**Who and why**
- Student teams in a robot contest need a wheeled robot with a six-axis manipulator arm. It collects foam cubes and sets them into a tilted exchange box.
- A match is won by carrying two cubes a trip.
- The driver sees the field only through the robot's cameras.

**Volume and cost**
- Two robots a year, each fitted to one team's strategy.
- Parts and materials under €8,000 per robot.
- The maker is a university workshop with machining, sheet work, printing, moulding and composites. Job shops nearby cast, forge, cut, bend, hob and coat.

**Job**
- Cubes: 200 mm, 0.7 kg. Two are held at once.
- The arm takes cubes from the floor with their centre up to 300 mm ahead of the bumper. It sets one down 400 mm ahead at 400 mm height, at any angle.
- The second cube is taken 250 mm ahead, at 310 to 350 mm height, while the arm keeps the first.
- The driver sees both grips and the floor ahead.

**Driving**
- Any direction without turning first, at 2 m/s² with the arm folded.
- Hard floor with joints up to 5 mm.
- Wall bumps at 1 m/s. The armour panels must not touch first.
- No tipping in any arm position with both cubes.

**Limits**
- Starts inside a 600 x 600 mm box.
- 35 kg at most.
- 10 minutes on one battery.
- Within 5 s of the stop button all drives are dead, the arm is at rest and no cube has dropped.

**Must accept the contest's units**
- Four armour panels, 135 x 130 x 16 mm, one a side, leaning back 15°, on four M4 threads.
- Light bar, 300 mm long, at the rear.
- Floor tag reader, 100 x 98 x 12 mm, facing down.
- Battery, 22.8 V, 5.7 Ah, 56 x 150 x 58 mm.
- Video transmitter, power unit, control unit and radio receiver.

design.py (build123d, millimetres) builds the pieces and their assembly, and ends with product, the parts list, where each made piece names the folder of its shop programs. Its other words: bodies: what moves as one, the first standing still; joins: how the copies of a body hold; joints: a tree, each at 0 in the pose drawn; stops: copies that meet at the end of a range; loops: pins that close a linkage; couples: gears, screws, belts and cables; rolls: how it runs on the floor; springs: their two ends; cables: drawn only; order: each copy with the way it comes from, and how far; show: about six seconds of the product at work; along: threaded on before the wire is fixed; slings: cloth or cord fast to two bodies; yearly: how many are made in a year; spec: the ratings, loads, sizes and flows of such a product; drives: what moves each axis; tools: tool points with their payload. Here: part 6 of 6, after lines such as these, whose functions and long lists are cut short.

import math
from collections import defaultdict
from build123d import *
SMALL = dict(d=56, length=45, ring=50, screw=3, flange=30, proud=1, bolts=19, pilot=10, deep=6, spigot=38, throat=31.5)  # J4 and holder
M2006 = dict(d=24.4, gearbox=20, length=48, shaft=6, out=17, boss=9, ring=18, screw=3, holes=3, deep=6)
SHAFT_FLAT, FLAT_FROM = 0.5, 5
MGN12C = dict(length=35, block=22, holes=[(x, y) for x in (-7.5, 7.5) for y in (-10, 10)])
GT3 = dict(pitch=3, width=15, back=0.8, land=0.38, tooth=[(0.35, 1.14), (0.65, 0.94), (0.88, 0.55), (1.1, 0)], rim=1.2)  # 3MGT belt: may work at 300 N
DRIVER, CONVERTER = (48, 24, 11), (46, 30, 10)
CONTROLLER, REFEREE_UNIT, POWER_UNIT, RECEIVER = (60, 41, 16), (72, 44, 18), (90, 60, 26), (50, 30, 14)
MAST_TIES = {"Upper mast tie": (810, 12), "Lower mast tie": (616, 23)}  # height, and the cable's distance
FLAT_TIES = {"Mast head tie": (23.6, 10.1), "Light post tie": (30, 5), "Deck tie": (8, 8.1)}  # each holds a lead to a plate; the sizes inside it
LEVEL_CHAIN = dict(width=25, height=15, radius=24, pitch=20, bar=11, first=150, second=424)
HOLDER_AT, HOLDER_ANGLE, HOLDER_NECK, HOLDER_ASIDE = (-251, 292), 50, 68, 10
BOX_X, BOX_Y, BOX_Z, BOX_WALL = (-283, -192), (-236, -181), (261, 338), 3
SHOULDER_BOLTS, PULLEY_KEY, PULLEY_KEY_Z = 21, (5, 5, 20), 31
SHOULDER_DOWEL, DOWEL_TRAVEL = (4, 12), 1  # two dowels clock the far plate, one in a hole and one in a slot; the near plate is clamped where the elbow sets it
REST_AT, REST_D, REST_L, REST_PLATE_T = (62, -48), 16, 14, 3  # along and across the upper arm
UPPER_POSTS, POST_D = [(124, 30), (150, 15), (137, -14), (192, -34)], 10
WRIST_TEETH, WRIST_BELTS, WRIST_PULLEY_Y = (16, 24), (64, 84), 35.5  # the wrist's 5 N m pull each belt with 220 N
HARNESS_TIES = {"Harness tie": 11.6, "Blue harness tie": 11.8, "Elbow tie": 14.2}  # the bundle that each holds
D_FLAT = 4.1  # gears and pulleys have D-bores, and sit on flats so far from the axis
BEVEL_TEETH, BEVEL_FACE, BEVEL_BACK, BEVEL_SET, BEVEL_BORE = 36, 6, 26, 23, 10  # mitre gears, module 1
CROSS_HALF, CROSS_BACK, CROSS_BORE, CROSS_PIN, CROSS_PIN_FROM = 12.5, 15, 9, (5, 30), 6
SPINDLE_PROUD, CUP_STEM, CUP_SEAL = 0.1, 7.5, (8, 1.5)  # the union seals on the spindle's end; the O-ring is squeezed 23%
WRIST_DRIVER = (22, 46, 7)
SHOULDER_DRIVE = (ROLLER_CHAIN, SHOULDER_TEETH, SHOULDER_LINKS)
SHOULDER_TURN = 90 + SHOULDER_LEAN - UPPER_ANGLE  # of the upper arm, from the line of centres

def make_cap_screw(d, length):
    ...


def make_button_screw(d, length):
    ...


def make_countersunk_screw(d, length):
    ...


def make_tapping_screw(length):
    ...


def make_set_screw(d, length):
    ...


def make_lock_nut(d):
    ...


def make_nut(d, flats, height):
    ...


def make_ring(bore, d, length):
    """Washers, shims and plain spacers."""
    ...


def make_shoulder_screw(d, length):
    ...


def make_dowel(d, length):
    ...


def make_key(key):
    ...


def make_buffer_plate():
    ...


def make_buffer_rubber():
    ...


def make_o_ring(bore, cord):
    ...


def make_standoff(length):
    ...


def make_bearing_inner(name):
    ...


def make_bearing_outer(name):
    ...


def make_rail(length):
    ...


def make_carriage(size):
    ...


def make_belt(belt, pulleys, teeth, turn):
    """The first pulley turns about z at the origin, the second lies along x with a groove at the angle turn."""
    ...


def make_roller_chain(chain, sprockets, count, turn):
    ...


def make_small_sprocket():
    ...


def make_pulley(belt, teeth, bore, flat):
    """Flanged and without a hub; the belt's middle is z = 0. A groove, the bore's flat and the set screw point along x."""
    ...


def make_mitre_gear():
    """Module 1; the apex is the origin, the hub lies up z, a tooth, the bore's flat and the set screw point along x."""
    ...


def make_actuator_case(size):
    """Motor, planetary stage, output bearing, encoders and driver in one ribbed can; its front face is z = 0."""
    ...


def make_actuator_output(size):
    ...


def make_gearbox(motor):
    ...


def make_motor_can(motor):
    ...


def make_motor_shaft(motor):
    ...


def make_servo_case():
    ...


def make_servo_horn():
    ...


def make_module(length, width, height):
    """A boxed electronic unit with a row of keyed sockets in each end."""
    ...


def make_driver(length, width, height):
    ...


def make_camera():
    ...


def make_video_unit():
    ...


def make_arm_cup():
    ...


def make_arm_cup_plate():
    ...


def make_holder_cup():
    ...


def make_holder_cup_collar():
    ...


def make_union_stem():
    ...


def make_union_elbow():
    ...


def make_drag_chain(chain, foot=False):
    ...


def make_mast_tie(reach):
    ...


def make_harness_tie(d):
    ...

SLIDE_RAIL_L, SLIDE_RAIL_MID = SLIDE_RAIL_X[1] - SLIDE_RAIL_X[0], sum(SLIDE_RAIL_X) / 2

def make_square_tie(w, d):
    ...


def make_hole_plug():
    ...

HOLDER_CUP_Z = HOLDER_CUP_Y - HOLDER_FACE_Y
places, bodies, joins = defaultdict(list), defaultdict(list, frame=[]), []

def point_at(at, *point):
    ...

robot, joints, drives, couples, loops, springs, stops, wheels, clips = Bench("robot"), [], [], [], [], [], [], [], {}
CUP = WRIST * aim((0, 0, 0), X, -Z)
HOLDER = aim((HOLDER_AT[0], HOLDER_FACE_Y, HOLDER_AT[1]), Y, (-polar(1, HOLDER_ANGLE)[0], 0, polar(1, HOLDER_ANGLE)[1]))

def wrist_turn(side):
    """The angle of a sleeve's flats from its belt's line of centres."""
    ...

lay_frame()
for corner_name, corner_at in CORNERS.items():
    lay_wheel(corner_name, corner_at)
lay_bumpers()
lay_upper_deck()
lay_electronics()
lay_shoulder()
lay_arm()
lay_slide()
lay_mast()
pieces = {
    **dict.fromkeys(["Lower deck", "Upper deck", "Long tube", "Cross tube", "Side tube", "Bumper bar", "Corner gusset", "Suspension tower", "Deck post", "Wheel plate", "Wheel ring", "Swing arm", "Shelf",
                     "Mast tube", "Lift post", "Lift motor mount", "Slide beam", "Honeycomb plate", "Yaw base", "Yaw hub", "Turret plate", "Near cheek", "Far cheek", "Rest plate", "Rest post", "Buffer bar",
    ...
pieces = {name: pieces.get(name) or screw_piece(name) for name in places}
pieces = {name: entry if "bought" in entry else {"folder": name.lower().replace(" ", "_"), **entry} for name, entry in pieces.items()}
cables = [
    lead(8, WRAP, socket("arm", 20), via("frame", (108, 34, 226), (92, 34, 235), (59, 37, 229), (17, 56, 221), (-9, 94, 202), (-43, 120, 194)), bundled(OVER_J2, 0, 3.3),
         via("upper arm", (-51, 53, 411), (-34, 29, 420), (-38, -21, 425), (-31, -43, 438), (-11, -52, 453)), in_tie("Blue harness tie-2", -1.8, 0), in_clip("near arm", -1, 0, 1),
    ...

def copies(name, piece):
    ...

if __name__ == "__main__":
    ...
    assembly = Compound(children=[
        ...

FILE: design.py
        *copies("Controller", make_module(*CONTROLLER)),  # Controller
        *copies("Standoff M3x40", make_standoff(40)),  # Standoff M3x40
        *copies("Referee control unit", make_module(*REFEREE_UNIT)),  # Referee control unit
        *copies("Radio receiver", make_module(*RECEIVER)),  # Radio receiver
        *copies("Key 5x5", make_key(PULLEY_KEY)),  # Key 5x5
        *copies("Small sprocket", make_small_sprocket()),  # Small sprocket
        *copies("Bearing 6806 outer ring", make_bearing_outer("6806")),  # Bearing 6806 outer ring
        *copies("Bearing 6806 inner ring", make_bearing_inner("6806")),  # Bearing 6806 inner ring
        *copies("Shoulder chain", make_roller_chain(*SHOULDER_DRIVE, SHOULDER_TURN)),  # Shoulder chain
        *copies("Bearing 6000 outer ring", make_bearing_outer("6000")),  # Bearing 6000 outer ring
        *copies("Bearing 6000 inner ring", make_bearing_inner("6000")),  # Bearing 6000 inner ring
        *copies("Reach buffer plate", make_buffer_plate()),  # Reach buffer plate
        *copies("Reach buffer rubber", make_buffer_rubber()),  # Reach buffer rubber
        *copies("Bearing 6801 outer ring", make_bearing_outer("6801")),  # Bearing 6801 outer ring
        *copies("Bearing 6801 inner ring", make_bearing_inner("6801")),  # Bearing 6801 inner ring
        *copies("Dowel pin", make_dowel(*SHOULDER_DOWEL)),  # Dowel pin
        *copies("Rest buffer", make_ring(POST_D - 0.4, REST_D, REST_L)),  # Rest buffer
        *copies("Shim 30x35x1", make_ring(30.05, 35, 1)),  # Shim 30x35x1
        *copies("Small actuator case", make_actuator_case(SMALL)),  # Small actuator case
        *copies("Small actuator output", make_actuator_output(SMALL)),  # Small actuator output
        *copies("Servo converter", make_driver(*CONVERTER)),  # Servo converter
        *copies("Servo case", make_servo_case()),  # Servo case
        *copies("Servo horn", make_servo_horn()),  # Servo horn
        *copies("Video transmitter", make_video_unit()),  # Video transmitter
        *copies("Cross pin", make_dowel(*CROSS_PIN)),  # Cross pin
        *copies("Bearing 688 outer ring", make_bearing_outer("688")),  # Bearing 688 outer ring
        *copies("Bearing 688 inner ring", make_bearing_inner("688")),  # Bearing 688 inner ring
        *copies("Mitre gear", make_mitre_gear()),  # Mitre gear
        *copies("Rotary union stem", make_union_stem()),  # Rotary union stem
        *copies("Rotary union elbow", make_union_elbow()),  # Rotary union elbow
        *copies("Bearing F6800 outer ring", make_bearing_outer("F6800")),  # Bearing F6800 outer ring
        *copies("Bearing F6800 inner ring", make_bearing_inner("F6800")),  # Bearing F6800 inner ring
        *copies("M2006 gearbox", make_gearbox(M2006)),  # M2006 gearbox
        *copies("M2006 motor", make_motor_can(M2006)),  # M2006 motor
        *copies("M2006 shaft", make_motor_shaft(M2006)),  # M2006 shaft
        *copies("Pulley 3M 16", make_pulley(GT3, WRIST_TEETH[0], M2006["shaft"], M2006["shaft"] / 2 - SHAFT_FLAT)),  # Pulley 3M 16
        *copies("Pulley 3M 24", make_pulley(GT3, WRIST_TEETH[1], BEVEL_BORE, D_FLAT)),  # Pulley 3M 24
        *copies("Near wrist belt", make_belt(GT3, WRIST_TEETH, WRIST_BELTS[0], wrist_turn(1))),  # Near wrist belt
        *copies("Far wrist belt", make_belt(GT3, WRIST_TEETH, WRIST_BELTS[1], wrist_turn(-1))),  # Far wrist belt
        *copies("O-ring", make_o_ring(*CUP_SEAL)),  # O-ring
        *copies("Arm cup plate", make_arm_cup_plate()),  # Arm cup plate
        *copies("Arm cup", make_arm_cup()),  # Arm cup
        *copies("Motor driver C610", make_driver(*WRIST_DRIVER)),  # Motor driver C610
        *copies("Slide rail", make_rail(SLIDE_RAIL_L)),  # Slide rail
        *copies("Slide carriage", make_carriage(MGN12C)),  # Slide carriage
        *copies("Hole plug", make_hole_plug()),  # Hole plug
        *copies("Cable tie", make_square_tie(BOX_X[1] - BOX_X[0], BOX_Y[1] - BOX_Y[0])),  # Cable tie
        *copies("Blue chain tie", make_square_tie(LEVEL_CHAIN["height"], LEVEL_CHAIN["width"])),  # Blue chain tie
        *copies("White chain tie", make_square_tie(LEVEL_CHAIN["height"], LEVEL_CHAIN["width"])),  # White chain tie
        *copies("Holder cup collar", make_holder_cup_collar()),  # Holder cup collar
        *copies("Holder cup", make_holder_cup()),  # Holder cup
        *copies("Level drag chain", make_drag_chain(LEVEL_CHAIN)),  # Level drag chain
        *copies("Upper mast tie", make_mast_tie(MAST_TIES["Upper mast tie"][1])),  # Upper mast tie
        *copies("Lower mast tie", make_mast_tie(MAST_TIES["Lower mast tie"][1])),  # Lower mast tie
        *copies("Harness tie", make_harness_tie(HARNESS_TIES["Harness tie"])),  # Harness tie
        *copies("Blue harness tie", make_harness_tie(HARNESS_TIES["Blue harness tie"])),  # Blue harness tie
        *copies("Elbow tie", make_harness_tie(HARNESS_TIES["Elbow tie"])),  # Elbow tie
        *copies("Mast head tie", make_square_tie(*FLAT_TIES["Mast head tie"])),  # Mast head tie
        *copies("Light post tie", make_square_tie(*FLAT_TIES["Light post tie"])),  # Light post tie
        *copies("Deck tie", make_square_tie(*FLAT_TIES["Deck tie"])),  # Deck tie

        *copies("Mast camera", make_camera()),  # Mast camera
        *copies("Button screw M3x10", make_button_screw(3, 10)),  # Button screw M3x10
        *copies("Button screw M3x30", make_button_screw(3, 30)),  # Button screw M3x30
        *copies("Button screw M3x35", make_button_screw(3, 35)),  # Button screw M3x35
        *copies("Button screw M3x6", make_button_screw(3, 6)),  # Button screw M3x6
        *copies("Button screw M3x8", make_button_screw(3, 8)),  # Button screw M3x8
        *copies("Button screw M4x10", make_button_screw(4, 10)),  # Button screw M4x10
        *copies("Button screw M4x12", make_button_screw(4, 12)),  # Button screw M4x12
        *copies("Button screw M4x14", make_button_screw(4, 14)),  # Button screw M4x14
        *copies("Button screw M4x16", make_button_screw(4, 16)),  # Button screw M4x16
        *copies("Button screw M4x30", make_button_screw(4, 30)),  # Button screw M4x30
        *copies("Button screw M4x35", make_button_screw(4, 35)),  # Button screw M4x35
        *copies("Button screw M4x40", make_button_screw(4, 40)),  # Button screw M4x40
        *copies("Button screw M4x8", make_button_screw(4, 8)),  # Button screw M4x8
        *copies("Button screw M5x10", make_button_screw(5, 10)),  # Button screw M5x10
        *copies("Button screw M5x12", make_button_screw(5, 12)),  # Button screw M5x12
        *copies("Button screw M5x16", make_button_screw(5, 16)),  # Button screw M5x16
        *copies("Button screw M5x25", make_button_screw(5, 25)),  # Button screw M5x25
        *copies("Button screw M5x30", make_button_screw(5, 30)),  # Button screw M5x30
        *copies("Button screw M5x35", make_button_screw(5, 35)),  # Button screw M5x35
        *copies("Button screw M5x6", make_button_screw(5, 6)),  # Button screw M5x6
        *copies("Button screw M5x8", make_button_screw(5, 8)),  # Button screw M5x8
        *copies("Button screw M6x12", make_button_screw(6, 12)),  # Button screw M6x12
        *copies("Button screw M6x40", make_button_screw(6, 40)),  # Button screw M6x40
        *copies("Cap screw M3x10", make_cap_screw(3, 10)),  # Cap screw M3x10
        *copies("Cap screw M3x12", make_cap_screw(3, 12)),  # Cap screw M3x12
        *copies("Cap screw M3x16", make_cap_screw(3, 16)),  # Cap screw M3x16
        *copies("Cap screw M3x25", make_cap_screw(3, 25)),  # Cap screw M3x25
        *copies("Cap screw M3x45", make_cap_screw(3, 45)),  # Cap screw M3x45
        *copies("Cap screw M3x6", make_cap_screw(3, 6)),  # Cap screw M3x6
        *copies("Cap screw M3x8", make_cap_screw(3, 8)),  # Cap screw M3x8
        *copies("Cap screw M4x10", make_cap_screw(4, 10)),  # Cap screw M4x10
        *copies("Cap screw M4x12", make_cap_screw(4, 12)),  # Cap screw M4x12
        *copies("Cap screw M4x14", make_cap_screw(4, 14)),  # Cap screw M4x14
        *copies("Cap screw M4x16", make_cap_screw(4, 16)),  # Cap screw M4x16
        *copies("Cap screw M4x40", make_cap_screw(4, 40)),  # Cap screw M4x40
        *copies("Cap screw M5x12", make_cap_screw(5, 12)),  # Cap screw M5x12
        *copies("Cap screw M5x16", make_cap_screw(5, 16)),  # Cap screw M5x16
        *copies("Countersunk screw M3x6", make_countersunk_screw(3, 6)),  # Countersunk screw M3x6
        *copies("Countersunk screw M4x16", make_countersunk_screw(4, 16)),  # Countersunk screw M4x16
        *copies("Cup nut", make_nut(10, 16, 5)),  # Cup nut
        *copies("Nut M4", make_nut(4, 7, 3.2)),  # Nut M4
        *copies("Lock nut M4", make_lock_nut(4)),  # Lock nut M4
        *copies("Lock nut M5", make_lock_nut(5)),  # Lock nut M5
        *copies("Lock nut M6", make_lock_nut(6)),  # Lock nut M6
        *copies("Set screw M3x3", make_set_screw(3, 3)),  # Set screw M3x3
        *copies("Set screw M3x4", make_set_screw(3, 4)),  # Set screw M3x4
        *copies("Set screw M4x5", make_set_screw(4, 5)),  # Set screw M4x5
        *copies("Set screw M4x6", make_set_screw(4, 6)),  # Set screw M4x6
        *copies("Set screw M5x6", make_set_screw(5, 6)),  # Set screw M5x6
        *copies("Shoulder screw 5x25", make_shoulder_screw(5, 25)),  # Shoulder screw 5x25
        *copies("Shoulder screw 5x6", make_shoulder_screw(5, 6)),  # Shoulder screw 5x6
        *copies("Tapping screw 2.9x13", make_tapping_screw(13)),  # Tapping screw 2.9x13
        *copies("Tapping screw 2.9x16", make_tapping_screw(16)),  # Tapping screw 2.9x16
        *copies("Tapping screw 2.9x9.5", make_tapping_screw(9.5)),  # Tapping screw 2.9x9.5
    ])

product = {
    "name": "Engineer robot with a six-axis suction arm",
    "yearly": 2,
    "pieces": pieces,
    "bodies": dict(bodies),
    "joins": joins,
    "joints": joints,
    "drives": drives,
    "couples": couples,
    "loops": loops,
    "springs": springs,
    "stops": stops,
    "slings": [["Level drag chain-1", "lift", "slide"], ["Lift drag chain-1", "frame", "lift"]],
    "rolls": {"along": [-1, 0, 0], "wheels": wheels},
    "tools": [{"on": "Arm cup plate-1", "at": point_at(CUP, 0, 0, 63), "payload_kg": 0.7}, {"on": "Holder cup collar-1", "at": point_at(HOLDER, HOLDER_NECK + 43, HOLDER_ASIDE, HOLDER_CUP_Z), "payload_kg": 0.7}],
    "cables": cables,
    "order": robot.steps,
    "show": [
        {"move": {"roll": 300, "J2": 45, "J3": 25}, "seconds": 1.2},
        {"move": {"J2": 100, "J3": 100, "J5": -30, "slide": 200, "holder": -HOLDER_ANGLE}, "seconds": 1.2},
        {"move": {"J2": 60, "J3": 90, "J1": 35, "J4": 90, "J5": 45, "J6": 120, "lift": 55, "camera pan": 40, "camera tilt": -25}, "seconds": 1.4},
        {"move": {"J2": 45, "J3": 25, "J1": 0, "J4": 0, "J5": 0, "J6": 0, "slide": 0, "holder": 0, "camera pan": 0, "camera tilt": 0}, "seconds": 1.2},
        {"move": {"roll": 0, "J2": 0, "J3": 0, "lift": 0}, "seconds": 1},
    ],
    "spec": {"grams": 30600, "volts": 24,
             "flows": [{"of": "air", "bar": 0.85, "in": point_at(CUP, 0, 0, 42), "out": point_at(places["Rotary union elbow"][0], 14, 0, 12.5), "bore": 1.9}]},
}
